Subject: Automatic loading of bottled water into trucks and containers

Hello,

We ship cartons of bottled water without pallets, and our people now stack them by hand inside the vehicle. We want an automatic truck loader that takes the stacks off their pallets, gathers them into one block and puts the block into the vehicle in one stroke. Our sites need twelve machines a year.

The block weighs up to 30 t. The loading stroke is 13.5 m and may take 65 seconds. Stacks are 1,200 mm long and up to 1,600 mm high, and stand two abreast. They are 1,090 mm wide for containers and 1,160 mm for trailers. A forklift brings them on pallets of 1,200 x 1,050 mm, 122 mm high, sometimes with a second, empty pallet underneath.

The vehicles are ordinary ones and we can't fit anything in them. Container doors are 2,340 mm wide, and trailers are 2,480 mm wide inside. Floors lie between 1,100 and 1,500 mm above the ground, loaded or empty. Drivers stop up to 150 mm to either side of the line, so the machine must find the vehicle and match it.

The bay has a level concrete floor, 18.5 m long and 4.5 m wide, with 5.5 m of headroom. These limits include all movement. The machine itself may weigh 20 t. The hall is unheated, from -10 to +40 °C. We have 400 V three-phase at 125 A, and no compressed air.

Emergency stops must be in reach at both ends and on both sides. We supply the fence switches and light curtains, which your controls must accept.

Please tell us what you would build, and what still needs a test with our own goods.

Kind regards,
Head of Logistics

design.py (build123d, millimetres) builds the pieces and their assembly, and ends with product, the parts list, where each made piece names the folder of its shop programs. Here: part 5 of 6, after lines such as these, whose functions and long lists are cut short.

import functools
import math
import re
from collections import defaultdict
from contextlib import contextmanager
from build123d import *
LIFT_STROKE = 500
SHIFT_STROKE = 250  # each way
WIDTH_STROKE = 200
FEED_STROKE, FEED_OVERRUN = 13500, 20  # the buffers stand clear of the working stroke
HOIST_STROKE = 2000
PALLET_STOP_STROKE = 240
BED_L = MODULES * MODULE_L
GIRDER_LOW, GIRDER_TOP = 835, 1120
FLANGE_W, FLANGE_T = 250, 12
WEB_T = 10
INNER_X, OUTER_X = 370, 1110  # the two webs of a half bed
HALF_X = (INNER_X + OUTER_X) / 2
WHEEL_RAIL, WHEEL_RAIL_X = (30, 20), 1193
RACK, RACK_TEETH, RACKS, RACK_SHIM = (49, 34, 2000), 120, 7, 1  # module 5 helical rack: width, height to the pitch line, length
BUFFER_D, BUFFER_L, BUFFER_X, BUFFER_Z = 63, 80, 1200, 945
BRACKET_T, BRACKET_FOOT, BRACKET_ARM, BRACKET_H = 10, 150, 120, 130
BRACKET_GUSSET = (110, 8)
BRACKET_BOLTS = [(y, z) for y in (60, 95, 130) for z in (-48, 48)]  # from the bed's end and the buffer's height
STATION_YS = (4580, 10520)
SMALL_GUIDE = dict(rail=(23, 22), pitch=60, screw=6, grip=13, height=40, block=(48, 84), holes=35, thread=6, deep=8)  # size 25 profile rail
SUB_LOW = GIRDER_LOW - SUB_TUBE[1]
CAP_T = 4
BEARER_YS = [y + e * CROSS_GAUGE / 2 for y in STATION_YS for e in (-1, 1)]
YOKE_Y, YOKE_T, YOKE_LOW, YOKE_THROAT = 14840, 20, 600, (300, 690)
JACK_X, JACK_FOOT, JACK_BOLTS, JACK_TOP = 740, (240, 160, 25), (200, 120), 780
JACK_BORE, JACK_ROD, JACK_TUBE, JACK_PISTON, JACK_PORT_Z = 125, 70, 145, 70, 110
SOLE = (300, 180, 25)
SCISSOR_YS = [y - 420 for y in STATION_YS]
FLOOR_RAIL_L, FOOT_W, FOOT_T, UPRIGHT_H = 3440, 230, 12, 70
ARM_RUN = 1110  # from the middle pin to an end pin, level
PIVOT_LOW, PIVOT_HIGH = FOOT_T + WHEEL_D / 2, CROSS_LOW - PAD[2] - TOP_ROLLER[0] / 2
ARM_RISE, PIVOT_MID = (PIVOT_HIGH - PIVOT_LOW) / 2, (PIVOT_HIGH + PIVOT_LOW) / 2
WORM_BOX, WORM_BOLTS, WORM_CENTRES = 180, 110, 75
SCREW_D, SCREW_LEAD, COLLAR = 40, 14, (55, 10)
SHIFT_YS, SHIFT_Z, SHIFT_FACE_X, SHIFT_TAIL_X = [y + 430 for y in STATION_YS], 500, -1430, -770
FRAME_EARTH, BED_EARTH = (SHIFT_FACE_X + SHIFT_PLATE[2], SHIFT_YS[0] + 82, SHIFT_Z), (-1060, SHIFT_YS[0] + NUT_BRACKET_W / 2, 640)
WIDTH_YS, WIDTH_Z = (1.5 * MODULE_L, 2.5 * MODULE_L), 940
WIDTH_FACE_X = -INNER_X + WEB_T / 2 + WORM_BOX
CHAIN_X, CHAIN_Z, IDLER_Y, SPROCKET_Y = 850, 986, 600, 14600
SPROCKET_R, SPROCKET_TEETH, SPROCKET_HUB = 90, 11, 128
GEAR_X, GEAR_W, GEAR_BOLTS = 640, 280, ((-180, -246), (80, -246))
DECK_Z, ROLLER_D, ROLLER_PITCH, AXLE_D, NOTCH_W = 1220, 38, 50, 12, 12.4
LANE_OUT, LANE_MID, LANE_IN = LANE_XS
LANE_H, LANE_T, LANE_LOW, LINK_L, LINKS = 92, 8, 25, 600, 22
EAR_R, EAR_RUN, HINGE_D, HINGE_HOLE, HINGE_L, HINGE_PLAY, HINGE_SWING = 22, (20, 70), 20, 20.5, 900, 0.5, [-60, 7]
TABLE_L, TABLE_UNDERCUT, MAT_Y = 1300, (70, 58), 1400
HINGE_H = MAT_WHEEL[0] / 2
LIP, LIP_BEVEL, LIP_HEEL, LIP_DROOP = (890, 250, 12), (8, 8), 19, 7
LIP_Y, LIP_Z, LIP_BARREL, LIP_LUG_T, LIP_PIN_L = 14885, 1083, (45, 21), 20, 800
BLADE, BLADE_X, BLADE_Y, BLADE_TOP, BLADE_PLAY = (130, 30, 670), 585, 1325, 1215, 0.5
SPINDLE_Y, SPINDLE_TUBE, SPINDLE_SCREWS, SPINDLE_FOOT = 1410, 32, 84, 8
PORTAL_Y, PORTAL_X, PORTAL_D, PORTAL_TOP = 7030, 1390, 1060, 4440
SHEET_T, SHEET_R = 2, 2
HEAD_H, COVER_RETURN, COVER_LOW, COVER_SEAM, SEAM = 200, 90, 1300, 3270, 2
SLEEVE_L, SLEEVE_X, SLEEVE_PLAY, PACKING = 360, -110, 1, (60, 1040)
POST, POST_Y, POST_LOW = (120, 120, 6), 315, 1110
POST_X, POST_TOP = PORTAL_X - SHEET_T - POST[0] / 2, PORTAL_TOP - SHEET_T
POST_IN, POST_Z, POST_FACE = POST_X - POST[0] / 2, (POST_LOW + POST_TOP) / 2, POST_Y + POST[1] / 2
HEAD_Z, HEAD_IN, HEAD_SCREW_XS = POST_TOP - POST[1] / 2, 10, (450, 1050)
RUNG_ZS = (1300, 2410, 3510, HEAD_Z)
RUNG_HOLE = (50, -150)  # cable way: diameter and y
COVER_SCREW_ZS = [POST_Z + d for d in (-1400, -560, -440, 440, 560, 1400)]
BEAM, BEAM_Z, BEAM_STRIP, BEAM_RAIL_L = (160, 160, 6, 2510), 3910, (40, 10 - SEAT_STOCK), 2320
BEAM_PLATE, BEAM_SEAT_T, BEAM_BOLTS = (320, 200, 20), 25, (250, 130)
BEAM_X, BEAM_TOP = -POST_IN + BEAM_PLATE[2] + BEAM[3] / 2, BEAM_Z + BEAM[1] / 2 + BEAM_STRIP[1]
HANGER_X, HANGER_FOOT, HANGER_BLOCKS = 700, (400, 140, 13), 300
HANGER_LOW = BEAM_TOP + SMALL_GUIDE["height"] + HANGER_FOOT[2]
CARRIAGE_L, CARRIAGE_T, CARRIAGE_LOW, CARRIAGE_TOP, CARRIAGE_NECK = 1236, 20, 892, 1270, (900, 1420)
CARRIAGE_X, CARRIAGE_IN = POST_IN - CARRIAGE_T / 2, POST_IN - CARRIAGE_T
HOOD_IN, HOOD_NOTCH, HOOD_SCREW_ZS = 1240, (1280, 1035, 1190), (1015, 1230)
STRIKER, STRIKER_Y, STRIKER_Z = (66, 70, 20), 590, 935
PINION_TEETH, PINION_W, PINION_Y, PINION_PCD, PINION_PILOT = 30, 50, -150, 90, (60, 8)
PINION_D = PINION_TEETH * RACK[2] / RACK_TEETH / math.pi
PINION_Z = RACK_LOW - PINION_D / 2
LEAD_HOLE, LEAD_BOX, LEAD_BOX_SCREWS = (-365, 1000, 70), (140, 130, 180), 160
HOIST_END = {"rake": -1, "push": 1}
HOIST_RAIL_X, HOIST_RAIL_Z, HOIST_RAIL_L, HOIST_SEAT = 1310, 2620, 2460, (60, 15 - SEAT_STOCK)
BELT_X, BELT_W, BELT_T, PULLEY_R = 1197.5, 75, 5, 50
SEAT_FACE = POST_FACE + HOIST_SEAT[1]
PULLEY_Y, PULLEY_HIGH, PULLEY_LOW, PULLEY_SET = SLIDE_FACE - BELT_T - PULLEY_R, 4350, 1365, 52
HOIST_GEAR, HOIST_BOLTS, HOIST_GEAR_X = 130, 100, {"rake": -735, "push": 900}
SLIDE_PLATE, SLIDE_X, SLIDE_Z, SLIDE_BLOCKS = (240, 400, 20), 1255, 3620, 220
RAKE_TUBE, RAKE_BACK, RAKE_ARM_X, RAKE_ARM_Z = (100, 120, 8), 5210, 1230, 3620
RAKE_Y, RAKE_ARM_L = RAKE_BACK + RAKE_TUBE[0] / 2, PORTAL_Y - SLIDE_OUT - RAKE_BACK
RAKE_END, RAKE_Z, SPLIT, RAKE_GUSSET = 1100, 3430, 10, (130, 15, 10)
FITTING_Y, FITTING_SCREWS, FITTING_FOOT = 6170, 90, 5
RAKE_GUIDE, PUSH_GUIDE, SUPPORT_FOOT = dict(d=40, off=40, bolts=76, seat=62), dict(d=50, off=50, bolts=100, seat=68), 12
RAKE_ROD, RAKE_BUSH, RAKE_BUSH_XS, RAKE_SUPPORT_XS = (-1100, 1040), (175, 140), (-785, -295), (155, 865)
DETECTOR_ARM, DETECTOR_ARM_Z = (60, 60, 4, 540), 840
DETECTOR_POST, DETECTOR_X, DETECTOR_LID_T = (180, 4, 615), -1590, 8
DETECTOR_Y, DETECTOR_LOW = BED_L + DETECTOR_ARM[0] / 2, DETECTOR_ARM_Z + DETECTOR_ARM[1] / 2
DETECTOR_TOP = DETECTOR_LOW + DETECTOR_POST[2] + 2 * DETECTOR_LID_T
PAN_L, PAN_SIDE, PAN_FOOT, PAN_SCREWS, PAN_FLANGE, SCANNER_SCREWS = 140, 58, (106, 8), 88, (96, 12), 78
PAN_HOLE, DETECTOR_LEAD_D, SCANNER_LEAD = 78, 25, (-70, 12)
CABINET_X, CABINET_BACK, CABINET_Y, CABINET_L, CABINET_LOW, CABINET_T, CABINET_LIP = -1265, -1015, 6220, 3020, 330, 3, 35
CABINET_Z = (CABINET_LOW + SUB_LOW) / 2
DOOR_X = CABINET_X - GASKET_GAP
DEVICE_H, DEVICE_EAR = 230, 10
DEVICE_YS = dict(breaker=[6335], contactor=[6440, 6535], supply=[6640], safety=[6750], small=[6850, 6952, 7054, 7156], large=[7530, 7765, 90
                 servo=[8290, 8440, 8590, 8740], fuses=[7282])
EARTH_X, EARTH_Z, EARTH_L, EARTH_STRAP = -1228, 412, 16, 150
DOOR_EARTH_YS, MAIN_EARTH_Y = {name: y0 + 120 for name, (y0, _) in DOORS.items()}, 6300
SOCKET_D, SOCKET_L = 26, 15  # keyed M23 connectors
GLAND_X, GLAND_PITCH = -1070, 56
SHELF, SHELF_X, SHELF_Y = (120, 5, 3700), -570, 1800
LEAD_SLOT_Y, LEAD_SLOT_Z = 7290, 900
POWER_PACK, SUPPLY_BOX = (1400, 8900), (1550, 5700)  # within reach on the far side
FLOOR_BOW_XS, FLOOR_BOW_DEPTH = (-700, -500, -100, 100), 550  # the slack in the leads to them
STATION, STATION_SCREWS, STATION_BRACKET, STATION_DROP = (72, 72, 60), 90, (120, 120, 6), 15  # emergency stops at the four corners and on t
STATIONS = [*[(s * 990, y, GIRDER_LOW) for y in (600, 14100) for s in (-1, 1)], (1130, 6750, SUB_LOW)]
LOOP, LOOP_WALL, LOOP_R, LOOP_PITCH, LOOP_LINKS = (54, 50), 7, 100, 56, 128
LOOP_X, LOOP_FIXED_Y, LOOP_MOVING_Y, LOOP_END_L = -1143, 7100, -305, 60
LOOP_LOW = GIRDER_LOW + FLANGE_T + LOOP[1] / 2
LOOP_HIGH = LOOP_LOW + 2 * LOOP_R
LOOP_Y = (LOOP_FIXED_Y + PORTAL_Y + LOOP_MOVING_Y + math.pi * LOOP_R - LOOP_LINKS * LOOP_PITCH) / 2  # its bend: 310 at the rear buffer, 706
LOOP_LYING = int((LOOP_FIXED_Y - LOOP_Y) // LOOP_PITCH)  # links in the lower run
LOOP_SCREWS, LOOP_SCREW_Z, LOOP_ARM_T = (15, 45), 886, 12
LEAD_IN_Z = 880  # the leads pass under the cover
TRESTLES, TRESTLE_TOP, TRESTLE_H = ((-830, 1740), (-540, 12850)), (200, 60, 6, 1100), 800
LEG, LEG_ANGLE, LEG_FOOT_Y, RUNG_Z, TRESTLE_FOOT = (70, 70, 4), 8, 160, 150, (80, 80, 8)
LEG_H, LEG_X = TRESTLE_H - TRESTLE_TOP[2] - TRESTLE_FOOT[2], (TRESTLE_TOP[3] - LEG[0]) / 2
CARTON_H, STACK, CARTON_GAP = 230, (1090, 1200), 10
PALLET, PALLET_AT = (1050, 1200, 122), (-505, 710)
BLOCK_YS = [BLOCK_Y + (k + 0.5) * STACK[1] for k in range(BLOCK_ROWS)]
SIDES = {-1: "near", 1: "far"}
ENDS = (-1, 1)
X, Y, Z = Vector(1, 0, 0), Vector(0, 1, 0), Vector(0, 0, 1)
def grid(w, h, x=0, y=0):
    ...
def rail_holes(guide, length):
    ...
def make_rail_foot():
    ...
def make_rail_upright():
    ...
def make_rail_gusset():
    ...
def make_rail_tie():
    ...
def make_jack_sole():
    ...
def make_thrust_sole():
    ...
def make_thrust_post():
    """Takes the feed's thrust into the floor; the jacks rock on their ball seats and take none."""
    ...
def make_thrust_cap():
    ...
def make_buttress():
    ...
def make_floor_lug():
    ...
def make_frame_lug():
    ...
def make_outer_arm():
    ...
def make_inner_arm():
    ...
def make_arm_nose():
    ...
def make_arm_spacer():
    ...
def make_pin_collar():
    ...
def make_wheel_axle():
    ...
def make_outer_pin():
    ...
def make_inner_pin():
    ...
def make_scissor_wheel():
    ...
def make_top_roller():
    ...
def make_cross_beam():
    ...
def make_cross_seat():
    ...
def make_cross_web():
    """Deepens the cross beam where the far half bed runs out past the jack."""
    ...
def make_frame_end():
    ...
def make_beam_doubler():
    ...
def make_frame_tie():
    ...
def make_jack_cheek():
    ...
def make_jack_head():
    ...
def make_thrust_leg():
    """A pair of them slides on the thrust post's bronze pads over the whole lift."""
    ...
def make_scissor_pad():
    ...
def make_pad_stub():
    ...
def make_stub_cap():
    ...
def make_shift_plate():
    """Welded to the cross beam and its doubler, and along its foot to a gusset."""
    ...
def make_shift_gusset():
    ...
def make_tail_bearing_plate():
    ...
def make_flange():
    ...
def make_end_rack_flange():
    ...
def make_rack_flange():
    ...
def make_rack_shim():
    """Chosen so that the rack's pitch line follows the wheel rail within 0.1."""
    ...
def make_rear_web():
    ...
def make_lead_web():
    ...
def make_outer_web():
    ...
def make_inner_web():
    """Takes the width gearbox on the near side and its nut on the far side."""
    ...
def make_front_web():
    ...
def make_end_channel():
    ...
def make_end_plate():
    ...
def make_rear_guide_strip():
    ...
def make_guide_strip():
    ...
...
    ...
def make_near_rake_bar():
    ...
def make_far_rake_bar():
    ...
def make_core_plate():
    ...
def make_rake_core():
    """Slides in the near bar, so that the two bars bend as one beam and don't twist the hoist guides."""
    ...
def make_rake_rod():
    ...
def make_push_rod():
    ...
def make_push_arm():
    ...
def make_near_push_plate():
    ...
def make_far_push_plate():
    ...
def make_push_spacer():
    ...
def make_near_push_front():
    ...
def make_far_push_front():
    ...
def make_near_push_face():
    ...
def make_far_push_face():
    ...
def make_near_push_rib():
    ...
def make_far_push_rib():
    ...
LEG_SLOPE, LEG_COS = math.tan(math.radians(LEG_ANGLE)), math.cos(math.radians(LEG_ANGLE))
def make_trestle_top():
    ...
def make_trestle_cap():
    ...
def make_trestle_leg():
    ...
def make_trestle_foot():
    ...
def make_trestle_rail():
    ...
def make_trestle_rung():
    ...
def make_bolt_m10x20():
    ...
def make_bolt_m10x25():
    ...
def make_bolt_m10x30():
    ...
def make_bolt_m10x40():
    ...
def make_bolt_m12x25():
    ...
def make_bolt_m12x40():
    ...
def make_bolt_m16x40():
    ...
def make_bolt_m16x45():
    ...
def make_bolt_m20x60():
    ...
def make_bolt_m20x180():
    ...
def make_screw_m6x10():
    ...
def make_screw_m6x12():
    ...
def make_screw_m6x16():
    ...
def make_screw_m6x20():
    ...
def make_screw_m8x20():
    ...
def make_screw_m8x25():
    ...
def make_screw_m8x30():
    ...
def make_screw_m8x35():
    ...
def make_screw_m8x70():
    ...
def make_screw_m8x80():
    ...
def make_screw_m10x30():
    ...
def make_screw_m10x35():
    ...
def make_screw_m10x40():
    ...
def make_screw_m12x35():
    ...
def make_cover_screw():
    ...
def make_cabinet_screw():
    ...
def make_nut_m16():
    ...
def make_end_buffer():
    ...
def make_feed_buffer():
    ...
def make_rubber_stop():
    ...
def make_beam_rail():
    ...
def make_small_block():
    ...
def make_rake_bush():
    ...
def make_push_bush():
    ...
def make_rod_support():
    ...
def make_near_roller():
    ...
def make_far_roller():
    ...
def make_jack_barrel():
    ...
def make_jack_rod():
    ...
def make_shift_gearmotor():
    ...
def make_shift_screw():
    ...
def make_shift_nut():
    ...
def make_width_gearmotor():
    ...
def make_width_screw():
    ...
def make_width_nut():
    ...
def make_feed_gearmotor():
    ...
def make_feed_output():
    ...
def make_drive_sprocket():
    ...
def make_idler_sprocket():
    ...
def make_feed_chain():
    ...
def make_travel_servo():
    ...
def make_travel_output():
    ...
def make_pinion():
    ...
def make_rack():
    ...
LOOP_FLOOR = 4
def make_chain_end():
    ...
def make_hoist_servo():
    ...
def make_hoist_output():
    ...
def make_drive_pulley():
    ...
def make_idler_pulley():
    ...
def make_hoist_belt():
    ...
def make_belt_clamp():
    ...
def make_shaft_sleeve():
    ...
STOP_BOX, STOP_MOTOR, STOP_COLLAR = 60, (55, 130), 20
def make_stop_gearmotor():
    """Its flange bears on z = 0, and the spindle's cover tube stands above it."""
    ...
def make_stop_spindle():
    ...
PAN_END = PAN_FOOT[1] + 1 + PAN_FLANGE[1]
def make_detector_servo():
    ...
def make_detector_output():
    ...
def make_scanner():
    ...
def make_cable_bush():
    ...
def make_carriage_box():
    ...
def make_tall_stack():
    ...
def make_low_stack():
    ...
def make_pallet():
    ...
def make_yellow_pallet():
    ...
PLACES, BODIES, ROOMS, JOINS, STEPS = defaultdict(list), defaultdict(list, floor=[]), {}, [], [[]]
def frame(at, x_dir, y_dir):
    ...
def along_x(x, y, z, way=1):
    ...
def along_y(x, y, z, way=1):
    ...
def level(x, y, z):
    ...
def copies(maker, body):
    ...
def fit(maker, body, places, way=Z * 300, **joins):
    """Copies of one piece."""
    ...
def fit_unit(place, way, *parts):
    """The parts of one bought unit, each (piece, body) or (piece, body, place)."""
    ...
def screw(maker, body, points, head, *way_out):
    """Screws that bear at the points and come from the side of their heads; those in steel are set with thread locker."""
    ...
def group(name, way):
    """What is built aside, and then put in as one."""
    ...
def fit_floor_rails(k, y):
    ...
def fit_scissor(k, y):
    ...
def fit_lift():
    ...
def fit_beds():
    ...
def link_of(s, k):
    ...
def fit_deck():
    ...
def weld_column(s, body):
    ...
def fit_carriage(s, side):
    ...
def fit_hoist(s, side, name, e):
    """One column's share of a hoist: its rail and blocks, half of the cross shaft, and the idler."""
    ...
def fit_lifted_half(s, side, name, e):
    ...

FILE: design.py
def fit_column(s, side):
    body = f"{side} column"
    weld_column(s, body)
    fit(make_cable_bush, body, [level(s * POST_X, PORTAL_Y + RUNG_HOLE[1], z + POST[1] / 2) for z in RUNG_ZS[:-1]], [Z * 130, X * s * 300], rests=[make_rung])
    fit_carriage(s, side)
    if s < 0:
        y, z = PORTAL_Y + LEAD_HOLE[0], LEAD_HOLE[1]
        fit(make_carriage_box, body, along_x(-POST_IN, y, z, -1), X * -300)
        screw(make_screw_m6x16, body, [(-POST_IN - FITTING_FOOT, y, z + e * LEAD_BOX_SCREWS / 2) for e in ENDS], -X)
        y, z = PORTAL_Y + LOOP_MOVING_Y, LOOP_HIGH - LOOP[1] / 2
        fit(make_chain_end, body, level(LOOP_X, y + LOOP_END_L / 2, z), Z * 100)
        screw(make_cabinet_screw, body, [(LOOP_X, y + v, z + LOOP_FLOOR) for v in LOOP_SCREWS], Z)
        with group("second beam", X * 300):
            fit(make_second_beam, body, along_x(BEAM_X, PORTAL_Y, BEAM_Z))
            fit(make_beam_plate, body, along_x(BEAM_PLATE[2] / 2 - POST_IN, PORTAL_Y, BEAM_Z), X * -100, weld=[make_second_beam])
            fit(make_beam_cap, body, along_x(BEAM_X + (BEAM[3] + CAP_T) / 2, PORTAL_Y, BEAM_Z), X * 100, weld=[make_second_beam])
            fit(make_beam_strip, body, along_x(0, PORTAL_Y, BEAM_TOP - BEAM_STRIP[1] / 2), weld=[make_second_beam])
            fit(make_beam_rail, body, along_x(0, PORTAL_Y, BEAM_TOP))
            screw(make_screw_m6x20, body, [(x, PORTAL_Y, BEAM_TOP + SMALL_GUIDE["grip"]) for x in rail_holes(SMALL_GUIDE, BEAM_RAIL_L)], Z)
        screw(make_bolt_m16x40, body, [(BEAM_PLATE[2] - POST_IN, u, v) for u, v in grid(*BEAM_BOLTS, PORTAL_Y, BEAM_Z)], X)
    else:
        xs = [HANGER_X + e * HANGER_BLOCKS / 2 for e in ENDS]
        fit(make_small_block, body, [along_x(x, PORTAL_Y, BEAM_TOP) for x in xs], Z * -100)
        screw(make_screw_m6x20, body, [(u, v, HANGER_LOW) for x in xs for u, v in grid(SMALL_GUIDE["holes"], SMALL_GUIDE["holes"], x, PORTAL_Y)], Z)
    for name, e in HOIST_END.items():
        fit_hoist(s, side, name, e)
        fit_lifted_half(s, side, name, e)


def fit_covers(s, side):
    body = f"{side} column"
    for cover, span in ((make_lower_cover, LOWER_COVER), (make_upper_cover, UPPER_COVER)):
        fit(cover, body, frame((s * PORTAL_X, PORTAL_Y, sum(span) / 2), X * s, Y * s), X * s * 200)
    screw(make_cover_screw, body, [(s * PORTAL_X, PORTAL_Y + e * POST_Y, z) for e in ENDS for z in COVER_SCREW_ZS], X * s)
    with group(f"{side} head cover", Z * 300):
        fit(make_head_cover, body, frame((s * sum(HEAD_COVER_SPAN) / 2, PORTAL_Y, PORTAL_TOP), Z, Y * -s))
        fit(make_head_end, body, along_x(s * (PORTAL_X - SHEET_T / 2), PORTAL_Y, PORTAL_TOP - HEAD_H / 2), X * s * 100, weld=[make_head_cover])
        if s > 0:
            fit(make_sleeve_packing, body, level(SEAM + PACKING[0] / 2, PORTAL_Y, PORTAL_TOP + SLEEVE_PLAY / 2), weld=[make_head_cover])
            fit(make_head_sleeve, body, frame((SLEEVE_X, PORTAL_Y, PORTAL_TOP + SHEET_T + SLEEVE_PLAY), Z, Y), weld=[make_sleeve_packing])
    screw(make_cover_screw, body, [(s * x, PORTAL_Y, PORTAL_TOP) for x in HEAD_SCREW_XS], Z)
    with group(f"{side} hood", X * s * 300):
        fit(make_hood, body, along_y(0, PORTAL_Y, 0, s))
        for e in ENDS:
            fit(make_hood_end, body, along_y(0, PORTAL_Y + e * (CARRIAGE_L + SHEET_T) / 2, 0, s), Y * e * 100, weld=[make_hood])
    for e in ENDS:
        screw(make_cover_screw, body, [(s * CARRIAGE_X, PORTAL_Y + e * (CARRIAGE_L / 2 + SHEET_T), z) for z in HOOD_SCREW_ZS], Y * e)


def fit_portal():
    with group("portal", Y * -(PORTAL_Y + PORTAL_D)):
        fit_column(-1, "near")
        with group("far column", X * 1400):
            fit_column(1, "far")
        fit(make_rake_rod, "far rake", along_x(sum(RAKE_ROD) / 2, RAKE_BACK - RAKE_GUIDE["off"], RAKE_Z), X * 2500, clamp=[make_rod_support])
        for s, side in SIDES.items():
            fit_covers(s, side)


def fit_buffers():
    for s, side in SIDES.items():
        body, web = f"{side} bed", OUTER_X + WEB_T / 2
        for e, y in zip(ENDS, (0, BED_L)):
            with group(f"{side} {'front' if y else 'rear'} buffer", Y * e * 300):
                fit(make_buffer_bracket, body, frame((s * web, y, BUFFER_Z), X * s, Y * -e))
                fit(make_buffer_gusset, body, frame((s * web, y, BUFFER_Z - (BRACKET_H + BRACKET_GUSSET[1]) / 2), X * s, Y * -e), Z * -100, weld=[make_buffer_bracket])
                screw(make_end_buffer, body, [(s * BUFFER_X, y - e * BRACKET_T, BUFFER_Z)], Y * -e)
                fit(make_nut_m16, body, along_y(s * BUFFER_X, y, BUFFER_Z, -e), Y * e * 40)
            screw(make_bolt_m10x20, body, [(s * (web + BRACKET_T), y - e * u, BUFFER_Z + v) for u, v in BRACKET_BOLTS], X * s, X * s * 200, Y * e * -200)


def fit_detector():
    fit_unit(level(DETECTOR_X, DETECTOR_Y, DETECTOR_TOP), Z * 200, (make_detector_servo, "near bed"), (make_detector_output, "detector"))
    screw(make_screw_m6x16, "near bed", [(x, y, DETECTOR_TOP + PAN_FOOT[1]) for x, y in grid(PAN_SCREWS, PAN_SCREWS, DETECTOR_X, DETECTOR_Y)], Z)
    fit(make_scanner, "detector", frame((DETECTOR_X, DETECTOR_Y, DETECTOR_TOP + PAN_END), Y, -X), Z * 100)
    screw(make_screw_m6x16, "detector", [(DETECTOR_X + e * SCANNER_SCREWS / 2, DETECTOR_Y, DETECTOR_TOP + PAN_END + FITTING_FOOT) for e in ENDS], Z)


def fit_trestle(k, x, y):
    def on_leg(e, z, u):
        return Vector(u, y + e * (LEG_FOOT_Y - z * LEG_SLOPE), z)

    with group(f"trestle {k}", X * -2000):
        outward = {e: (Y * e + Z * LEG_SLOPE).normalized() for e in ENDS}
        fit(make_trestle_top, "floor", frame((x, y, TRESTLE_H), Y, -Z))
        fit(make_trestle_leg, "floor", [frame(on_leg(e, TRESTLE_FOOT[2] + LEG_H / 2, x + s * LEG_X), outward[e], X * -e) for e in ENDS for s in SIDES], Z * -200, weld=[make_trestle_top])
        caps = [along_x(x + s * (TRESTLE_TOP[3] + CAP_T) / 2, y, TRESTLE_H - TRESTLE_TOP[1] / 2) for s in SIDES]
        fit(make_trestle_cap, "floor", caps, weld=[make_trestle_top])
        fit(make_trestle_rail, "floor", [Plane(on_leg(e, RUNG_Z, x), x_dir=outward[e], z_dir=X) for e in ENDS], Z * -300, weld=[make_trestle_leg])
        fit(make_trestle_rung, "floor", [frame((x + s * LEG_X, y, RUNG_Z), Z, X) for s in SIDES], Z * -300, weld=[make_trestle_leg])
        fit(make_trestle_foot, "floor", [level(*on_leg(e, TRESTLE_FOOT[2] / 2, x + s * LEG_X)) for e in ENDS for s in SIDES], Z * -100, weld=[make_trestle_leg])


def fit_load():
    fit(make_pallet, "near bed", level(*PALLET_AT, DECK_Z), rests=[make_near_roller])
    fit(make_yellow_pallet, "near bed", level(*PALLET_AT, DECK_Z + PALLET[2]), rests=[make_pallet])
    fit(make_low_stack, "near bed", level(*PALLET_AT, DECK_Z + 2 * PALLET[2]), rests=[make_yellow_pallet])
    for s, side in SIDES.items():
        for k, y in enumerate(BLOCK_YS, 1):
            fit(make_tall_stack, f"{side} stack {k}", level(s * STACK[0] / 2, y, DECK_Z))


def fit_machine():
    for k, y in enumerate(SCISSOR_YS, 1):
        fit_floor_rails(k, y)
        fit_scissor(k, y)
    fit_lift()
    fit_beds()
    fit_detector()
    fit_deck()
    fit_portal()
    fit_buffers()
    for k, (x, y) in enumerate(TRESTLES, 1):
        fit_trestle(k, x, y)
    fit_load()


def placed(maker):
    return [place.location * maker() for place in PLACES[maker]]


# ================================================================ Motion
JOINTS, LOOPS, COUPLES, STOPS, DRIVES = [], [], [], [], []
TRAVEL_END = BRACKET_T + BUFFER_L + STRIKER_Y
LIP_TOP = LIP_BARREL[0] / 2 + LIP[2]
LIP_SWING = LIP_DROOP + math.degrees(math.asin((LIP_Y - BED_L) / math.hypot(LIP_HEEL, LIP_TOP)) - math.atan(LIP_HEEL / LIP_TOP))  # until its heel meets the bed
TRAVEL_RANGE = [TRAVEL_END - PORTAL_Y, BED_L - TRAVEL_END - PORTAL_Y]


def first(maker, body):
    return copies(maker, body)[0]


def hinge(moves, on, at, axis, **words):
    JOINTS.append({"name": moves, "type": "hinge", "on": on, "moves": moves, "at": list(at), "axis": list(axis), **words})


def slide(name, on, moves, at, axis, limits, stops, **words):
    JOINTS.append({"name": name, "type": "slide", "on": on, "moves": moves, "at": list(at), "axis": list(axis), "range": limits, **words})
    STOPS.extend({"joint": name, "at": limit, "between": list(pair)} for limit, pair in zip(limits, stops))


def couple(follows, drive, between, **words):
    COUPLES.append({"follows": follows, "drive": drive, "between": between, **words})


def drive(joint, by, rated, peak, speed, brake=True):
    DRIVES.append({"joint": joint, "by": by, "rated": rated, "peak": peak, "speed": speed, "brake": brake})


def move_platform():
    jack = [first(make_jack_barrel, "floor"), first(make_jack_rod, "lift frame")]
    slide("lift", "floor", "lift frame", (-JACK_X, STATION_YS[0], JACK_TOP), Z, [0, LIFT_STROKE], [jack, jack])
    drive("lift", jack, 785000, 883000, 10)  # four pistons of 125 at 160 bar, relief at 180; the brake is their holding valves
    arm = math.hypot(ARM_RUN, ARM_RISE)
    swing = math.degrees(math.asin((ARM_RISE + LIFT_STROKE / 2) / arm) - math.asin(ARM_RISE / arm))
    for k, y in enumerate(SCISSOR_YS, 1):
        hinge(f"inner arm {k}", "floor", (ARM_RUN, y, PIVOT_LOW), Y, range=[0, swing])
        hinge(f"outer arm {k}", f"inner arm {k}", (0, y, PIVOT_MID), Y, range=[-2 * swing, 0])
        LOOPS.append({"between": [f"outer arm {k}", "lift frame"], "at": [ARM_RUN, y, PIVOT_HIGH], "axis": list(Y)})
    shift, width = [first(make_shift_screw, "shift screw 1"), first(make_shift_nut, "near bed")], [first(make_width_screw, "width screw 1"), first(make_width_nut, "far bed")]
    slide("shift", "lift frame", "near bed", (-HALF_X, BEARER_YS[0], SUB_LOW), X, [-SHIFT_STROKE, SHIFT_STROKE], [shift, shift])
    slide("width", "near bed", "far bed", (INNER_X, WIDTH_YS[0], WIDTH_Z), X, [0, WIDTH_STROKE], [width, width])
    for k in (1, 2):
        hinge(f"shift screw {k}", "lift frame", (SHIFT_FACE_X, SHIFT_YS[k - 1], SHIFT_Z), X)
        hinge(f"width screw {k}", "near bed", (WIDTH_FACE_X, WIDTH_YS[k - 1], WIDTH_Z), X)
        for name in ("shift", "width"):
            couple(f"{name} screw {k}", name, [f"{name.title()} screw-{k}", f"{name.title()} nut-{k}"], ratio=-360 / SCREW_LEAD, unit=True)
    drive("shift", [first(make_shift_gearmotor, "lift frame"), shift[0]], 60000, 90000, 11)  # two units in step: 10 N m x 30 x 0.6, screw 0.4
    drive("width", [first(make_width_gearmotor, "near bed"), width[0]], 30000, 45000, 11)  # two units in step: 5 N m x 30 x 0.6, screw 0.4
    hinge("detector", "near bed", (DETECTOR_X, DETECTOR_Y, DETECTOR_TOP), Z, range=[-90, 90])
    drive("detector", [first(make_detector_servo, "near bed"), first(make_detector_output, "detector")], 11, 30, 90)  # 0.64 N m x 20 x 0.9

def move_half(s, side):
    bed, mat, column, pinion, shaft, idler = (f"{side} {name}" for name in ("bed", "mat", "column", "pinion", "drive shaft", "idler"))
    prefix = "" if s < 0 else "far "
    feed, travel = prefix + "feed", prefix + "travel"
    slide(feed, bed, mat, (s * CHAIN_X, MAT_Y, GIRDER_TOP), Y, [-FEED_OVERRUN, FEED_STROKE + FEED_OVERRUN], [(first(make_stop_wing, mat), c) for c in copies(make_feed_buffer, bed)])
    for k in range(LINKS):
        hinge(link_of(s, k), link_of(s, k - 1) if k else mat, (s * LANE_MID, MAT_Y + k * LINK_L, GIRDER_TOP + HINGE_H), X, range=HINGE_SWING, limp=True)
    for k, y in enumerate(BLOCK_YS, 1):
        stack = f"{side} stack {k}"
        slide(stack, link_of(s, int((y - MAT_Y) // LINK_L)), stack, (s * STACK[0] / 2, y, DECK_Z), Z, [0, PALLET[2]], [], loose=True)
    lip, blade = f"{side} lip", f"{side} pallet stop"
    hinge(lip, bed, (s * HALF_X, LIP_Y, LIP_Z), X, range=[0, LIP_SWING])
    ends = ((0, first(make_lip_lug, bed)), (LIP_SWING, first(make_drive_deck, bed)))
    STOPS.extend({"joint": lip, "at": angle, "between": [first(make_lip, lip), stop]} for angle, stop in ends)
    jack = [first(make_stop_gearmotor, bed), first(make_stop_spindle, blade)]
    slide(blade, bed, blade, (s * BLADE_X, BLADE_Y, GIRDER_TOP), Z, [0, PALLET_STOP_STROKE], [jack, jack])
    drive(blade, jack, 600, 900, 40)  # the brake is its self-locking screw
    hinge(shaft, bed, (s * CHAIN_X, SPROCKET_Y, CHAIN_Z), X)
    hinge(idler, bed, (s * CHAIN_X, IDLER_Y, CHAIN_Z), X)
    sprocket, chain = first(make_drive_sprocket, shaft), first(make_feed_chain, bed)
    couple(shaft, feed, [sprocket, first(make_chain_dog, mat)], ratio=-math.degrees(1 / SPROCKET_R), belt=chain)
    couple(idler, shaft, [first(make_idler_sprocket, idler), sprocket], belt=chain)
    slide(travel, bed, column, (s * WHEEL_RAIL_X, PORTAL_Y, GIRDER_TOP), Y, TRAVEL_RANGE, zip(copies(make_striker, column), copies(make_end_buffer, bed)))
    hinge(pinion, column, (s * POST_IN, PORTAL_Y + PINION_Y, PINION_Z), X)
    couple(pinion, travel, [first(make_pinion, pinion), copies(make_rack, bed)[RACKS // 2]], ratio=math.degrees(2 / PINION_D), unit=True)
    if s < 0:
        # Torque limits hold the feed to 36 kN, the portal to 16 kN, and a hoist to its load and 2 kN; the feed drives stop by their encoders short of the buffers.
        drive(feed, [first(make_feed_gearmotor, bed), first(make_feed_output, shaft)], 82000, 124000, 250)  # two units in step: 72 N m x 55 x 0.94 at 90
        drive(travel, [first(make_travel_servo, column), first(make_travel_output, pinion)], 56000, 112000, 250)  # two units in step: 48 N m x 50 x 0.94 at 80
    for k, (name, e) in enumerate(HOIST_END.items()):
        half, joint, y = f"{side} {name}", f"{prefix}{name} lift", PORTAL_Y + e * PULLEY_Y
        slide_plate, (upper, lower) = first(make_slide_plate if e < 0 else make_push_slide_plate, half), copies(make_rubber_stop, column)[2 * k:2 * k + 2]
        slide(joint, column, half, (s * HOIST_RAIL_X, PORTAL_Y + e * SEAT_FACE, SLIDE_Z), Z, [-HOIST_STROKE, 0], [(slide_plate, lower), (slide_plate, upper)])
        hinge(f"{half} shaft", column, (s * BELT_X, y, PULLEY_HIGH), X)
        hinge(f"{half} idler", column, (s * BELT_X, y, PULLEY_LOW), X)
        pulley, belt = first(make_drive_pulley, f"{half} shaft"), copies(make_hoist_belt, column)[k]
        if s < 0:
            couple(f"{half} shaft", joint, [pulley, first(make_belt_clamp, half)], ratio=e * math.degrees(1 / (PULLEY_R + 1)), belt=belt)
        else:
            couple(f"{half} shaft", f"near {name} shaft", [first(make_hoist_shaft, f"{half} shaft"), first(make_shaft_sleeve, f"near {name} shaft")], ratio=1)
        couple(f"{half} idler", f"{half} shaft", [first(make_idler_pulley, f"{half} idler"), pulley], belt=belt)
        if e == s:
            drive(f"{name} lift", [first(make_hoist_servo, column), first(make_hoist_output, f"{half} shaft")], 8000, 12000, 260)  # 15 N m x 30 x 0.92 at 51


def move_machine():
    move_platform()
    for s, side in SIDES.items():
        move_half(s, side)
    couple("far feed", "feed", [first(make_far_roller, link_of(1, 0)), first(make_near_roller, link_of(-1, 0))], ratio=1)
    couple("far travel", "travel", [first(make_small_block, "far column"), first(make_beam_rail, "near column")], ratio=1)
    couple("far rake lift", "rake lift", [first(make_rake_rod, "far rake"), first(make_rake_bush, "near rake")], ratio=1)
    couple("far push lift", "push lift", [first(make_push_rod, "far push"), first(make_push_bush, "near push")], ratio=1)


# Leads and hoses are tied to the frames every 400 mm and cleated at both ends of each loop; ties and cleats are left off
CABLES = []
MAINS_D, BIG_LEAD, TRAVEL_LEAD, SMALL_LEAD, BUS_D, WIRE_D, OIL_D, CONDUIT_D = 28, 16, 14, 13, 9, 5, 20, 44
BEND = 3.6  # radius, in diameters
SHEATH, ORANGE, PALE, EARTH = "black rubber", "orange plastic", "white plastic", "#a8c820 plastic"
DEVICE_TOP = CABINET_Z + DEVICE_H / 2
UNDER_Z, CROSSING_Z, SHELF_Z, FLOOR_Z = GIRDER_LOW - 50, GIRDER_LOW - 16, GIRDER_LOW + SHELF[1] + 9, 25
LANES, SHELF_ENDS = [SHELF_X - 50 + 20 * k for k in range(6)], (SHELF_Y, SHELF_Y + 3 * SHELF[2] + 100)
BOW_X, BOW_DEPTH = 150, 160
BED, COLUMN = "near bed", "near column"


def on(body, *points):
    """Corners of a route, tied to one body."""
    return [(body, Vector(p)) for p in points]


def headings(route):
    """The way into and out of each corner."""
    ways = [(b - a).normalized() for (_, a), (_, b) in zip(route, route[1:])]
    return zip(route, [ways[0], *ways], [*ways, ways[-1]])


def cable(d, finish, route, radius=None):
    through = []
    for (body, corner), a, b in headings(route):
        back = (radius or BEND * d) * (a - b).length / (a + b).length
        for point, way in ((corner - a * back, a), (corner + b * back, b))[:2 if back > 1 else 1]:
            through.append([body, [round(v, 1) for v in point], [round(v, 3) for v in way]])
    CABLES.append({"d": d, "finish": finish, "through": through})


def strand(route, k, count, radius):
    """The route of one of several leads that are tied in a round bundle."""
    offset = (Plane((0, 0, 0), z_dir=route[1][1] - route[0][1]).location * Rot(0, 0, 360 * k / count) * Pos(radius, 0)).position
    corners = []
    for (body, corner), a, b in headings(route):
        mitre = offset.dot(b) / (1 + a.dot(b))
        corners.append((body, corner + offset - a * mitre))
        offset -= (a + b) * mitre
    return corners


def terminal_z(y):
    """The lower terminals of the device nearest to y."""
    z, high = DEVICE_SPANS[min(DEVICE_SPANS, key=lambda v: abs(v - y))]
    return z - high / 2


def from_roof(y, z=UNDER_Z):
    return on(BED, (GLAND_X, y, DEVICE_TOP), (GLAND_X, y, z))


def along_shelf(y, x, to):
    """From a gland in the roof, under the chain's track and over the other leads into its lane."""
    over = SHELF_Z + BIG_LEAD
    return from_roof(y, CROSSING_Z) + on(BED, (-790, y, CROSSING_Z), (-715, y, over), (x, y, over), (x, y + math.copysign(200, to - y), SHELF_Z), (x, to, SHELF_Z))


def to_far_bed(y, z):
    """A hanging bow between the half beds, which takes up the change of width."""
    return on(BED, (-BOW_X, y, z), (-BOW_X, y, z - BOW_DEPTH)) + on("far bed", (BOW_X, y, z - BOW_DEPTH), (BOW_X, y, z))


def over_floor(y, x, to):
    """From a gland in the cabinet's floor; the bow that lies loose on the ground gives the slack for lift and shift."""
    bow = [(u, y + v, FLOOR_Z) for u, v in zip(FLOOR_BOW_XS, (0, FLOOR_BOW_DEPTH, FLOOR_BOW_DEPTH, 0))]
    return on(BED, (GLAND_X, y, terminal_z(y)), (GLAND_X, y, 170)) + on("floor", *bow, (x, y, FLOOR_Z), (x, to, FLOOR_Z))


def link(d, x, a, b):
    """Between the lower terminals of two devices."""
    low, y0, y1 = CABINET_LOW + 15, min(a, b) + d, max(a, b) - d
    cable(d, SHEATH, on(BED, (x, y0, terminal_z(y0)), (x, y0, low), (x, y1, low), (x, y1, terminal_z(y1))))


def wire_earth():
    stud, z = CABINET_LOW + CABINET_T + EARTH_L, terminal_z(MAIN_EARTH_Y) + 30
    cable(8, EARTH, on(BED, (CABINET_BACK - 115, MAIN_EARTH_Y, z), (EARTH_X, MAIN_EARTH_Y, z), (EARTH_X, MAIN_EARTH_Y, stud)))
    for y in DOOR_EARTH_YS.values():
        cable(WIRE_D, EARTH, on(BED, (DOOR_X + EARTH_L, y, EARTH_Z), (EARTH_X, y, EARTH_Z), (EARTH_X, y + EARTH_STRAP, EARTH_Z), (EARTH_X, y + EARTH_STRAP, stud)))
    (x0, y0, z0), (x1, y1, z1), y = FRAME_EARTH, BED_EARTH, SHIFT_YS[0] + 270
    bow = on("lift frame", (x0 + EARTH_L, y0, z0), (x0 + 70, y0, z0), (x0 + 70, y, 525), (-1190, y, 565)) + on(BED, (-1000, y, 490), (x1, y, z1), (x1, y1 + EARTH_L, z1))
    cable(8, EARTH, bow)


def wire_cabinet():
    ys, fuses = DEVICE_YS, DEVICE_YS["fuses"][0]
    drives = sorted(ys["small"] + ys["large"] + ys["servo"])
    rails = ((10, GLAND_X + 36, ys["breaker"] + ys["contactor"] + ys["fuses"]), (7, GLAND_X - 22, ys["breaker"] + ys["supply"] + ys["safety"] + ys["plc"]))
    for d, x, chain in rails:
        for a, b in zip(chain, chain[1:]):
            link(d, x, a, b)
    for e in ENDS:
        for y, lane in zip([y for y in drives if e * (y - fuses) > 0], (-32, -43, -54, -65, -76, 24, 36)):
            link(10, GLAND_X + lane, fuses, y)
    x, high, chain = GLAND_X - 35, DEVICE_TOP + 25, sorted(ys["contactor"] + ys["safety"] + ys["plc"] + drives)
    for a, b in zip(chain, chain[1:]):  # contactor coils, bus and safe torque off
        cable(WIRE_D, "green plastic", on(BED, (x, a + 10, DEVICE_TOP), (x, a + 10, high), (x, b - 10, high), (x, b - 10, DEVICE_TOP)))
    x, y, z = CABINET_X + 65, ys["safety"][0], CABINET_Z - 50
    for k, (u, v) in enumerate(BUTTONS):
        cable(WIRE_D, SHEATH, on(BED, (DOOR_X + 42, u, v), (x, u, v), (x, y, z + 10 * k), (CABINET_BACK - 118, y, z + 10 * k)))
    x, y, end, middle = CABINET_X + 25, ys["plc"][0], CABINET_Y + CABINET_L, (CABINET_X + CABINET_BACK) / 2
    cable(WIRE_D, SHEATH, on(BED, *[(u, v, CABINET_Z) for u, v in ((CABINET_BACK - 103, y), (x, y), (x, end - 25), (middle, end - 25), (middle, end + 7))]))


def wire_floor():
    (x, y), (network, valves) = SUPPLY_BOX, gland_ys("plc", 2)
    for d, gland_y, u in ((MAINS_D, gland_ys("breaker")[0], x - 80), (BUS_D, gland_ys("safety", 2)[0], x + 20), (BUS_D, network, x + 80)):
        cable(d, SHEATH, over_floor(gland_y, u, y + 450) + on("floor", (u, y + 280, 100), (u, y + 150 + SOCKET_L, 100)))
    x, y = POWER_PACK
    face, z, port_z = y - 370 - SOCKET_L, 350, SOLE[2] + JACK_PORT_Z
    cable(BIG_LEAD, SHEATH, over_floor(gland_ys("large")[0], x - 400, y + 520) + on("floor", (x, y + 520, FLOOR_Z), (x, y + 520, 420), (x, y + 380 + SOCKET_L, 420)))
    cable(BUS_D, SHEATH, over_floor(valves, x - 340, y - 300) + on("floor", (x - 340, y - 300, z), (x - 150 - SOCKET_L, y - 300, z)))
    for k, (station, s) in enumerate((v, s) for v in STATION_YS for s in SIDES):
        u, port = x - 105 + 70 * k, station + JACK_TUBE / 2 + 45 + SOCKET_L
        turn, round_rails = port + 400 - 40 * s, FLOOR_RAIL_L / 2 + 90 - 40 * s
        between = [(u, turn + 200)] if station < y else [(u, face - 500 + 40 * s), (round_rails, face - 500 + 40 * s), (round_rails, turn)]
        route = on("floor", (u, face, z), (u, face - 120, z), *[(*p, FLOOR_Z) for p in ((u, face - 300), *between, (s * JACK_X, turn))], (s * JACK_X, port + 120, port_z), (s * JACK_X, port, port_z))
        for j, d in enumerate((OIL_D, OIL_D, WIRE_D)):
            cable(d, SHEATH, strand(route, j, 3, 12))


def wire_bed():
    glands, (rear, front) = gland_ys("small"), SHELF_ENDS
    x, z = SHIFT_FACE_X - WORM_BOX / 2, SHIFT_Z + WORM_CENTRES
    for gland_y, y in zip(glands[:2], SHIFT_YS):
        v, turn = y + 300, y + 560
        bow = on(BED, (-730, v, SHELF_Z), (-730, v, 420), (-900, v, 420)) + on("lift frame", (-1230, v, 630), (-1390, v, 490), (-1390, turn, z), (x, turn, z))
        cable(SMALL_LEAD, PALE, along_shelf(gland_y, LANES[0], v) + bow + on("lift frame", (x, y + 450 + SOCKET_L, z)))
    x, z = WIDTH_FACE_X - WORM_BOX / 2, WIDTH_Z + WORM_CENTRES
    for gland_y, y in zip(glands[2:], WIDTH_YS):
        cable(SMALL_LEAD, SHEATH, from_roof(gland_y) + on(BED, (-170, gland_y, UNDER_Z), (-170, y + 500, UNDER_Z), (x, y + 500, z), (x, y + 410 + SOCKET_L, z)))
    _, near, far = gland_ys("large")
    down, box, z = front + 250, SPROCKET_Y - 570 - SOCKET_L, CHAIN_Z - 260
    cable(BIG_LEAD, SHEATH, along_shelf(near, LANES[2], front) + on(BED, (LANES[2], down, z), (-GEAR_X, down + 200, z), (-GEAR_X, box, z)))
    cable(BIG_LEAD, SHEATH, along_shelf(far, LANES[5], front) + on(BED, (LANES[5], down, z)) + to_far_bed(down, z) + on("far bed", (GEAR_X, down, z), (GEAR_X, box, z)))
    y, z = SPINDLE_Y + STOP_MOTOR[1], GIRDER_LOW + FLANGE_T - STOP_BOX / 2
    cable(BUS_D, SHEATH, along_shelf(gland_ys("plc", 4)[0], LANES[1], rear) + on(BED, (-BLADE_X, rear - 100, z), (-BLADE_X, y + STOP_BOX / 2 + SOCKET_L, z)))
    cable(BUS_D, SHEATH, on(BED, (-BLADE_X, y, z - 37), (-BLADE_X, y, z - 100)) + to_far_bed(y, z - 100) + on("far bed", (BLADE_X, y, z - 100), (BLADE_X, y, z - 37)))


def wire_detector():
    """Under the yoke, into the open end of the arm, and up the post."""
    x, front, z, low = -930, SHELF_ENDS[1], UNDER_Z - 55, YOKE_LOW - 10
    route = on(BED, (x, front + 190, z), (x, YOKE_Y - 200, z), (x, YOKE_Y - 60, low), (x, DETECTOR_Y, low), (x, DETECTOR_Y, DETECTOR_ARM_Z), (DETECTOR_X, DETECTOR_Y, DETECTOR_ARM_Z), (DETECTOR_X, DETECTOR_Y, DETECTOR_LOW + 100))
    y, arch = DETECTOR_Y + SCANNER_LEAD[0], DETECTOR_TOP + 220
    to_servo = on(BED, (DETECTOR_X, DETECTOR_Y, DETECTOR_LOW + 300), (DETECTOR_X, DETECTOR_Y, DETECTOR_TOP - PAN_L - SOCKET_L))
    to_scanner = on(BED, (DETECTOR_X, y, DETECTOR_LOW + 300), (DETECTOR_X, y, arch)) + on("detector", (DETECTOR_X, DETECTOR_Y, arch), (DETECTOR_X, DETECTOR_Y, DETECTOR_TOP + PAN_END + 85))
    for k, (gland_y, lane, end) in enumerate(zip(gland_ys("plc", 4)[2:], LANES[3::-2], (to_servo, to_scanner))):
        cable(BUS_D, SHEATH, along_shelf(gland_y, lane, front) + on(BED, (lane, front + 170 - 20 * k, z - 25)) + strand(route, k, 2, 5) + end)


def wire_stations():
    """Each lead carries both channels there and back; a corner's near station passes them on to the far one."""
    def socket(station, k):
        x, y, z = STATIONS[station]
        x, y, z = x + math.copysign((STATION_BRACKET[2] + STATION[2]) / 2, x), y + 16 * k, z - (STATION_BRACKET[1] + STATION[0]) / 2 - STATION_DROP - SOCKET_L
        return on(BED if x < 0 else "far bed", (x, y, z - 4 * BUS_D), (x, y, z))

    (rear, front), lane, glands = SHELF_ENDS, LANES[4], gland_ys("safety", 2)
    x, y, z = socket(0, 1)[0][1]
    past_pallet_stop = on(BED, (lane, rear - 70, CROSSING_Z), (-450, rear - 150, CROSSING_Z), (-450, 1150, CROSSING_Z), (-450, 1150, z), (-450, y, z))
    cable(BUS_D, SHEATH, along_shelf(glands[0], lane, rear) + past_pallet_stop + socket(0, 1))
    cable(BUS_D, SHEATH, along_shelf(glands[1], lane, front) + on(BED, (lane, front + 280, z), (x, front + 280, z)) + socket(2, -1))
    for near, k in ((0, -1), (2, 1)):
        cable(BUS_D, SHEATH, socket(near, k)[::-1] + to_far_bed(STATIONS[near][1] + 16 * k, z) + socket(near + 1, k))
    y, low, (_, v, z) = glands[1], CABINET_LOW - 80, socket(4, 1)[0][1]
    behind = on(BED, (GLAND_X, y, terminal_z(y)), (GLAND_X, y, low), (-900, y, low), (-900, y, UNDER_Z))
    cable(BUS_D, SHEATH, behind + to_far_bed(y, UNDER_Z) + on("far bed", (1050, v, UNDER_Z), (1050, v, z)) + socket(4, 1))


def wire_energy_chain():
    """Through the slot in the web, along the chain, and back under its moving end into the carriage box. The upper run sags, and glides on the lower one when it is long."""
    x, end, y, z = -932, PORTAL_Y + LOOP_MOVING_Y, PORTAL_Y + LEAD_HOLE[0], LEAD_HOLE[1]
    lead_in = on(BED, (x, 8800, UNDER_Z), (x, 7740, UNDER_Z), (x, 7620, LEAD_SLOT_Z), (x, LEAD_SLOT_Y + 210, LEAD_SLOT_Z), (LOOP_X, LEAD_SLOT_Y - 50, LEAD_IN_Z), (LOOP_X, LOOP_FIXED_Y + 20, LOOP_LOW))
    corner = LOOP_R / math.cos(math.radians(15))
    bend = on(BED, *[(LOOP_X, LOOP_Y - corner * math.sin(a), LOOP_LOW + LOOP_R - corner * math.cos(a)) for a in map(math.radians, range(15, 180, 30))])
    upper = on(BED, (LOOP_X, LOOP_Y + 300, LOOP_HIGH), (LOOP_X, 4700, 970), (LOOP_X, 5500, 970)) + on(COLUMN, (LOOP_X, end - 300, LOOP_HIGH))
    cable(LOOP[1], "black plastic", on(BED, (LOOP_X, LOOP_FIXED_Y - LOOP_LYING * LOOP_PITCH, LOOP_LOW)) + bend + upper + on(COLUMN, (LOOP_X, end, LOOP_HIGH)), LOOP_R - 1)
    route = lead_in + bend + upper + on(COLUMN, (LOOP_X, end + 175, LOOP_HIGH), (LOOP_X, end + 175, 930), (LOOP_X, y, z), (SOCKET_L - POST_IN, y, z))
    leads = list(zip((TRAVEL_LEAD, TRAVEL_LEAD, SMALL_LEAD, SMALL_LEAD, BUS_D), [*gland_ys("servo"), gland_ys("plc", 4)[1]]))
    for k, (d, gland_y) in enumerate(leads):
        (_, start), *rest = strand(route, k, len(leads), 12)
        cable(d, SHEATH, from_roof(gland_y, start.Z) + on(BED, (start.X, gland_y, start.Z)) + rest)


def wire_portal():
    x, y, top, riser = -1420, PORTAL_Y + LEAD_HOLE[0], LEAD_HOLE[1] + LEAD_BOX[1] / 2 + SOCKET_L, PORTAL_Y + RUNG_HOLE[1]
    low, head, plug = 1160, PORTAL_TOP - HEAD_H + 5, PULLEY_HIGH - 435 + SOCKET_L

    def to_travel_servo(s, z):
        u, v = s * (POST_IN + 93), PORTAL_Y + PINION_Y + 630 + SOCKET_L
        return on(f"{SIDES[s]} column", (-s * x, v + 75, z), (u, v + 75, PINION_Z), (u, v, PINION_Z))

    def climb(k, z):
        """Round the rear post and up through the rungs."""
        return strand(on(COLUMN, (x, y + 20, top), (x, y + 20, low), (x, riser - 100, low), (-POST_X, riser, low), (-POST_X, riser, z)), k, 4, 11)

    # A conduit crosses under the head, with a level bow that takes up the change of width.
    over_head = on(COLUMN, (-1000, riser, head), (-450, riser, head), (-150, riser - 330, head)) + on("far column", (150, riser - 330, head), (450, riser, head), (800, riser, head))
    cable(CONDUIT_D, "black plastic", over_head, 3.1 * CONDUIT_D)
    cable(TRAVEL_LEAD, ORANGE, on(COLUMN, (x, y - 45, top), (x, y - 45, low + 45)) + to_travel_servo(-1, low + 45))
    cable(TRAVEL_LEAD, ORANGE, climb(0, head) + strand(over_head, 0, 2, 7.5) + on("far column", (1000, riser, 4160), (1130, riser, 4020), (POST_X, riser, 3950), (POST_X, riser, low), (-x, riser + 150, low)) + to_travel_servo(1, low))
    u, v = HOIST_GEAR_X["rake"] - 82, PORTAL_Y - PULLEY_Y
    cable(SMALL_LEAD, ORANGE, climb(1, 4100) + on(COLUMN, (u - 280, v + 100, 4100), (u - 190, v, 4220), (u, v, 4040), (u, v, plug)))
    u, v = HOIST_GEAR_X["push"] + 82, PORTAL_Y + PULLEY_Y
    cable(SMALL_LEAD, ORANGE, climb(3, head) + strand(over_head, 1, 2, 7.5) + on("far column", (1080, riser, head), (1080, v, head - 50), (u, v, 4100), (u, v, plug)))
    z = RAKE_ARM_Z + 140
    hanging = on(COLUMN, (-1215, riser, 2850), (-1215, riser, 2520), (-1110, riser, 2520)) + on("near rake", (-1110, riser, z), (-1110, FITTING_Y, z), (35 - RAKE_ARM_X, FITTING_Y, z))
    cable(BUS_D, SHEATH, climb(2, 2850) + hanging)


def wire_rake():
    """From the sensor box to the photo-eye; a bow over the split takes up the change of width."""
    x, z, back, bar = RAKE_ARM_X - 85, RAKE_ARM_Z + 90, RAKE_BACK - 200, RAKE_Z + RAKE_TUBE[1] / 2 + WIRE_D

    def half(s, face):
        corners = ((RAKE_ARM_X - face, FITTING_Y, z), (x, FITTING_Y, z), (x, RAKE_Y, z), (950, RAKE_Y, z), (950, RAKE_Y, bar), (60, RAKE_Y, bar), (60, back, bar))
        return on(f"{SIDES[s]} rake", *[(s * u, v, w) for u, v, w in corners])

    cable(WIRE_D, SHEATH, half(-1, 35) + half(1, 20)[::-1])


def lay_cables():
    wire_floor()
    wire_bed()
    wire_detector()
    wire_stations()
    wire_energy_chain()
    wire_portal()
    wire_rake()
    wire_cabinet()
    wire_earth()


if __name__ == "__main__":
    fit_machine()
    move_machine()
    lay_cables()
    assembly = Compound(children=[
        *placed(make_rail_foot),  # Rail foot
        *placed(make_rail_upright),  # Rail upright
        *placed(make_rail_gusset),  # Rail gusset
        *placed(make_rail_tie),  # Rail tie
        *placed(make_jack_sole),  # Jack sole
        *placed(make_thrust_sole),  # Thrust sole
        *placed(make_thrust_post),  # Thrust post
        *placed(make_thrust_cap),  # Thrust cap
        *placed(make_buttress),  # Buttress
        *placed(make_floor_lug),  # Floor lug
        *placed(make_frame_lug),  # Frame lug
        *placed(make_outer_arm),  # Outer arm
        *placed(make_inner_arm),  # Inner arm
        *placed(make_arm_nose),  # Arm nose
        *placed(make_arm_spacer),  # Arm spacer
        *placed(make_pin_collar),  # Pin collar
        *placed(make_wheel_axle),  # Wheel axle
        *placed(make_outer_pin),  # Outer pin
        *placed(make_inner_pin),  # Inner pin
        *placed(make_scissor_wheel),  # Scissor wheel
        *placed(make_top_roller),  # Top roller
        *placed(make_cross_beam),  # Cross beam
        *placed(make_cross_seat),  # Cross seat
        *placed(make_cross_web),  # Cross web
        *placed(make_frame_end),  # Frame end
        *placed(make_beam_doubler),  # Beam doubler
        *placed(make_frame_tie),  # Frame tie
        *placed(make_jack_cheek),  # Jack cheek
        *placed(make_jack_head),  # Jack head
        *placed(make_thrust_leg),  # Thrust leg
        *placed(make_scissor_pad),  # Scissor pad
        *placed(make_pad_stub),  # Pad stub
        *placed(make_stub_cap),  # Stub cap
        *placed(make_shift_plate),  # Shift plate
        *placed(make_shift_gusset),  # Shift gusset
        *placed(make_tail_bearing_plate),  # Tail bearing plate
        *placed(make_flange),  # Flange
        *placed(make_end_rack_flange),  # End rack flange
        *placed(make_rack_flange),  # Rack flange
        *placed(make_rack_shim),  # Rack shim
        *placed(make_rear_web),  # Rear web
        *placed(make_lead_web),  # Lead web
        *placed(make_outer_web),  # Outer web
        *placed(make_inner_web),  # Inner web
        *placed(make_front_web),  # Front web
        *placed(make_end_channel),  # End channel
        *placed(make_end_plate),  # End plate
        *placed(make_rear_guide_strip),  # Rear guide strip
        *placed(make_guide_strip),  # Guide strip
        *placed(make_strip_horn),  # Strip horn
        *placed(make_keeper_bar),  # Keeper bar
        *placed(make_keeper_nose),  # Keeper nose
        *placed(make_chain_kerb),  # Chain kerb
        *placed(make_lead_cover),  # Lead cover
        *placed(make_wheel_rail),  # Wheel rail
        *placed(make_guide_bar),  # Guide bar
        *placed(make_side_tube),  # Side tube
        *placed(make_side_tube_cap),  # Side tube cap
        *placed(make_cross_tube),  # Cross tube
        *placed(make_bearer),  # Bearer
        *placed(make_bearer_pad),  # Bearer pad
        *placed(make_bearer_cap),  # Bearer cap
        *placed(make_girder_tie),  # Girder tie
        *placed(make_girder_tie_cap),  # Girder tie cap
        *placed(make_end_yoke),  # End yoke
        *placed(make_cable_shelf),  # Cable shelf
        *placed(make_nut_bracket),  # Nut bracket
        *placed(make_nut_gusset),  # Nut gusset
        *placed(make_track_stand),  # Track stand
        *placed(make_end_stand),  # End stand
        *placed(make_drive_deck),  # Drive deck
        *placed(make_track),  # Track
        *placed(make_lane_track),  # Lane track
        *placed(make_table_track),  # Table track
        *placed(make_track_cap),  # Track cap
        *placed(make_lane_track_cap),  # Lane track cap
        *placed(make_take_up_lug),  # Take up lug
        *placed(make_torque_plate),  # Torque plate
        *placed(make_feed_stop),  # Feed stop
        *placed(make_drive_shaft),  # Drive shaft
        *placed(make_idler_axle),  # Idler axle
        *placed(make_sprocket_guard),  # Sprocket guard
        *placed(make_buffer_bracket),  # Buffer bracket
        *placed(make_buffer_gusset),  # Buffer gusset
        *placed(make_station_bracket),  # Station bracket
        *placed(make_lip),  # Lip
        *placed(make_lip_barrel),  # Lip barrel
        *placed(make_lip_lug),  # Lip lug
        *placed(make_lip_pin),  # Lip pin
        *placed(make_pallet_stop),  # Pallet stop
        *placed(make_pallet_stop_foot),  # Pallet stop foot
        *placed(make_pallet_stop_guide),  # Pallet stop guide
        *placed(make_detector_arm),  # Detector arm
        *placed(make_detector_arm_cap),  # Detector arm cap
        *placed(make_detector_post),  # Detector post
        *placed(make_detector_base),  # Detector base
        *placed(make_detector_lid),  # Detector lid
        *placed(make_cabinet),  # Cabinet
        *placed(make_cabinet_end),  # Cabinet end
        *placed(make_mullion),  # Mullion
        *placed(make_control_gasket),  # Control gasket
        *placed(make_middle_gasket),  # Middle gasket
        *placed(make_front_gasket),  # Front gasket
        *placed(make_control_door),  # Control door
        *placed(make_middle_door),  # Middle door
        *placed(make_front_door),  # Front door
        *placed(make_side_channel),  # Side channel
        *placed(make_lane_bar),  # Lane bar
        *placed(make_table_bar),  # Table bar
        *placed(make_side_plate),  # Side plate
        *placed(make_short_side_plate),  # Short side plate
        *placed(make_near_tie),  # Near tie
        *placed(make_far_tie),  # Far tie
        *placed(make_shear_plate),  # Shear plate
        *placed(make_link_axle),  # Link axle
        *placed(make_tail_plate),  # Tail plate
        *placed(make_tail_lug),  # Tail lug
        *placed(make_tail_hook),  # Tail hook
        *placed(make_draw_bar),  # Draw bar
        *placed(make_chain_dog),  # Chain dog
        *placed(make_stop_wing),  # Stop wing
        *placed(make_nose_rib),  # Nose rib
        *placed(make_near_ramp),  # Near ramp
        *placed(make_far_ramp),  # Far ramp
        *placed(make_ramp_lap),  # Ramp lap
        *placed(make_carriage_plate),  # Carriage plate
        *placed(make_side_roller_bracket),  # Side roller bracket
        *placed(make_striker),  # Striker
        *placed(make_chain_arm),  # Chain arm
        *placed(make_post),  # Post
        *placed(make_hoist_seat),  # Hoist seat
        *placed(make_rung),  # Rung
        *placed(make_head_tube),  # Head tube
        *placed(make_head_tube_cap),  # Head tube cap
        *placed(make_shaft_plate),  # Shaft plate
        *placed(make_hoist_shaft),  # Hoist shaft
        *placed(make_hoist_stop),  # Hoist stop
        *placed(make_second_beam),  # Second beam
        *placed(make_beam_strip),  # Beam strip
        *placed(make_beam_cap),  # Beam cap
        *placed(make_beam_plate),  # Beam plate
        *placed(make_beam_seat),  # Beam seat
        *placed(make_hanger),  # Hanger
        *placed(make_hanger_foot),  # Hanger foot
        *placed(make_lower_cover),  # Lower cover
        *placed(make_upper_cover),  # Upper cover
        *placed(make_head_cover),  # Head cover
        *placed(make_head_sleeve),  # Head sleeve

        *placed(make_sleeve_packing),  # Sleeve packing
        *placed(make_head_end),  # Head end
        *placed(make_hood),  # Hood
        *placed(make_hood_end),  # Hood end
        *placed(make_slide_plate),  # Slide plate
        *placed(make_push_slide_plate),  # Push slide plate
        *placed(make_rake_arm),  # Rake arm
        *placed(make_arm_gusset),  # Arm gusset
        *placed(make_rake_stub),  # Rake stub
        *placed(make_rake_post),  # Rake post
        *placed(make_rake_cap),  # Rake cap
        *placed(make_reflector_flag),  # Reflector flag
        *placed(make_near_rake_bar),  # Near rake bar
        *placed(make_far_rake_bar),  # Far rake bar
        *placed(make_core_plate),  # Core plate
        *placed(make_rake_core),  # Rake core
        *placed(make_rake_rod),  # Rake rod
        *placed(make_push_rod),  # Push rod
        *placed(make_push_arm),  # Push arm
        *placed(make_near_push_plate),  # Near push plate
        *placed(make_far_push_plate),  # Far push plate
        *placed(make_push_spacer),  # Push spacer
        *placed(make_near_push_front),  # Near push front
        *placed(make_far_push_front),  # Far push front
        *placed(make_near_push_face),  # Near push face
        *placed(make_far_push_face),  # Far push face
        *placed(make_near_push_rib),  # Near push rib
        *placed(make_far_push_rib),  # Far push rib
        *placed(make_trestle_top),  # Trestle top
        *placed(make_trestle_cap),  # Trestle cap
        *placed(make_trestle_leg),  # Trestle leg
        *placed(make_trestle_foot),  # Trestle foot
        *placed(make_trestle_rail),  # Trestle rail
        *placed(make_trestle_rung),  # Trestle rung
        *placed(make_bolt_m10x20),  # Bolt M10x20
        *placed(make_bolt_m10x25),  # Bolt M10x25
        *placed(make_bolt_m10x30),  # Bolt M10x30
        *placed(make_bolt_m10x40),  # Bolt M10x40
        *placed(make_bolt_m12x25),  # Bolt M12x25
        *placed(make_bolt_m12x40),  # Bolt M12x40
        *placed(make_bolt_m16x40),  # Bolt M16x40
        *placed(make_bolt_m16x45),  # Bolt M16x45
        *placed(make_bolt_m20x60),  # Bolt M20x60
        *placed(make_bolt_m20x180),  # Bolt M20x180
        *placed(make_screw_m6x10),  # Screw M6x10
        *placed(make_screw_m6x12),  # Screw M6x12
        *placed(make_screw_m6x16),  # Screw M6x16
        *placed(make_screw_m6x20),  # Screw M6x20
        *placed(make_screw_m8x20),  # Screw M8x20
        *placed(make_screw_m8x25),  # Screw M8x25
        *placed(make_screw_m8x30),  # Screw M8x30
        *placed(make_screw_m8x35),  # Screw M8x35
        *placed(make_screw_m8x70),  # Screw M8x70
        *placed(make_screw_m8x80),  # Screw M8x80
        *placed(make_screw_m10x30),  # Screw M10x30
        *placed(make_screw_m10x35),  # Screw M10x35
        *placed(make_screw_m10x40),  # Screw M10x40
        *placed(make_screw_m12x35),  # Screw M12x35
        *placed(make_cover_screw),  # Cover screw
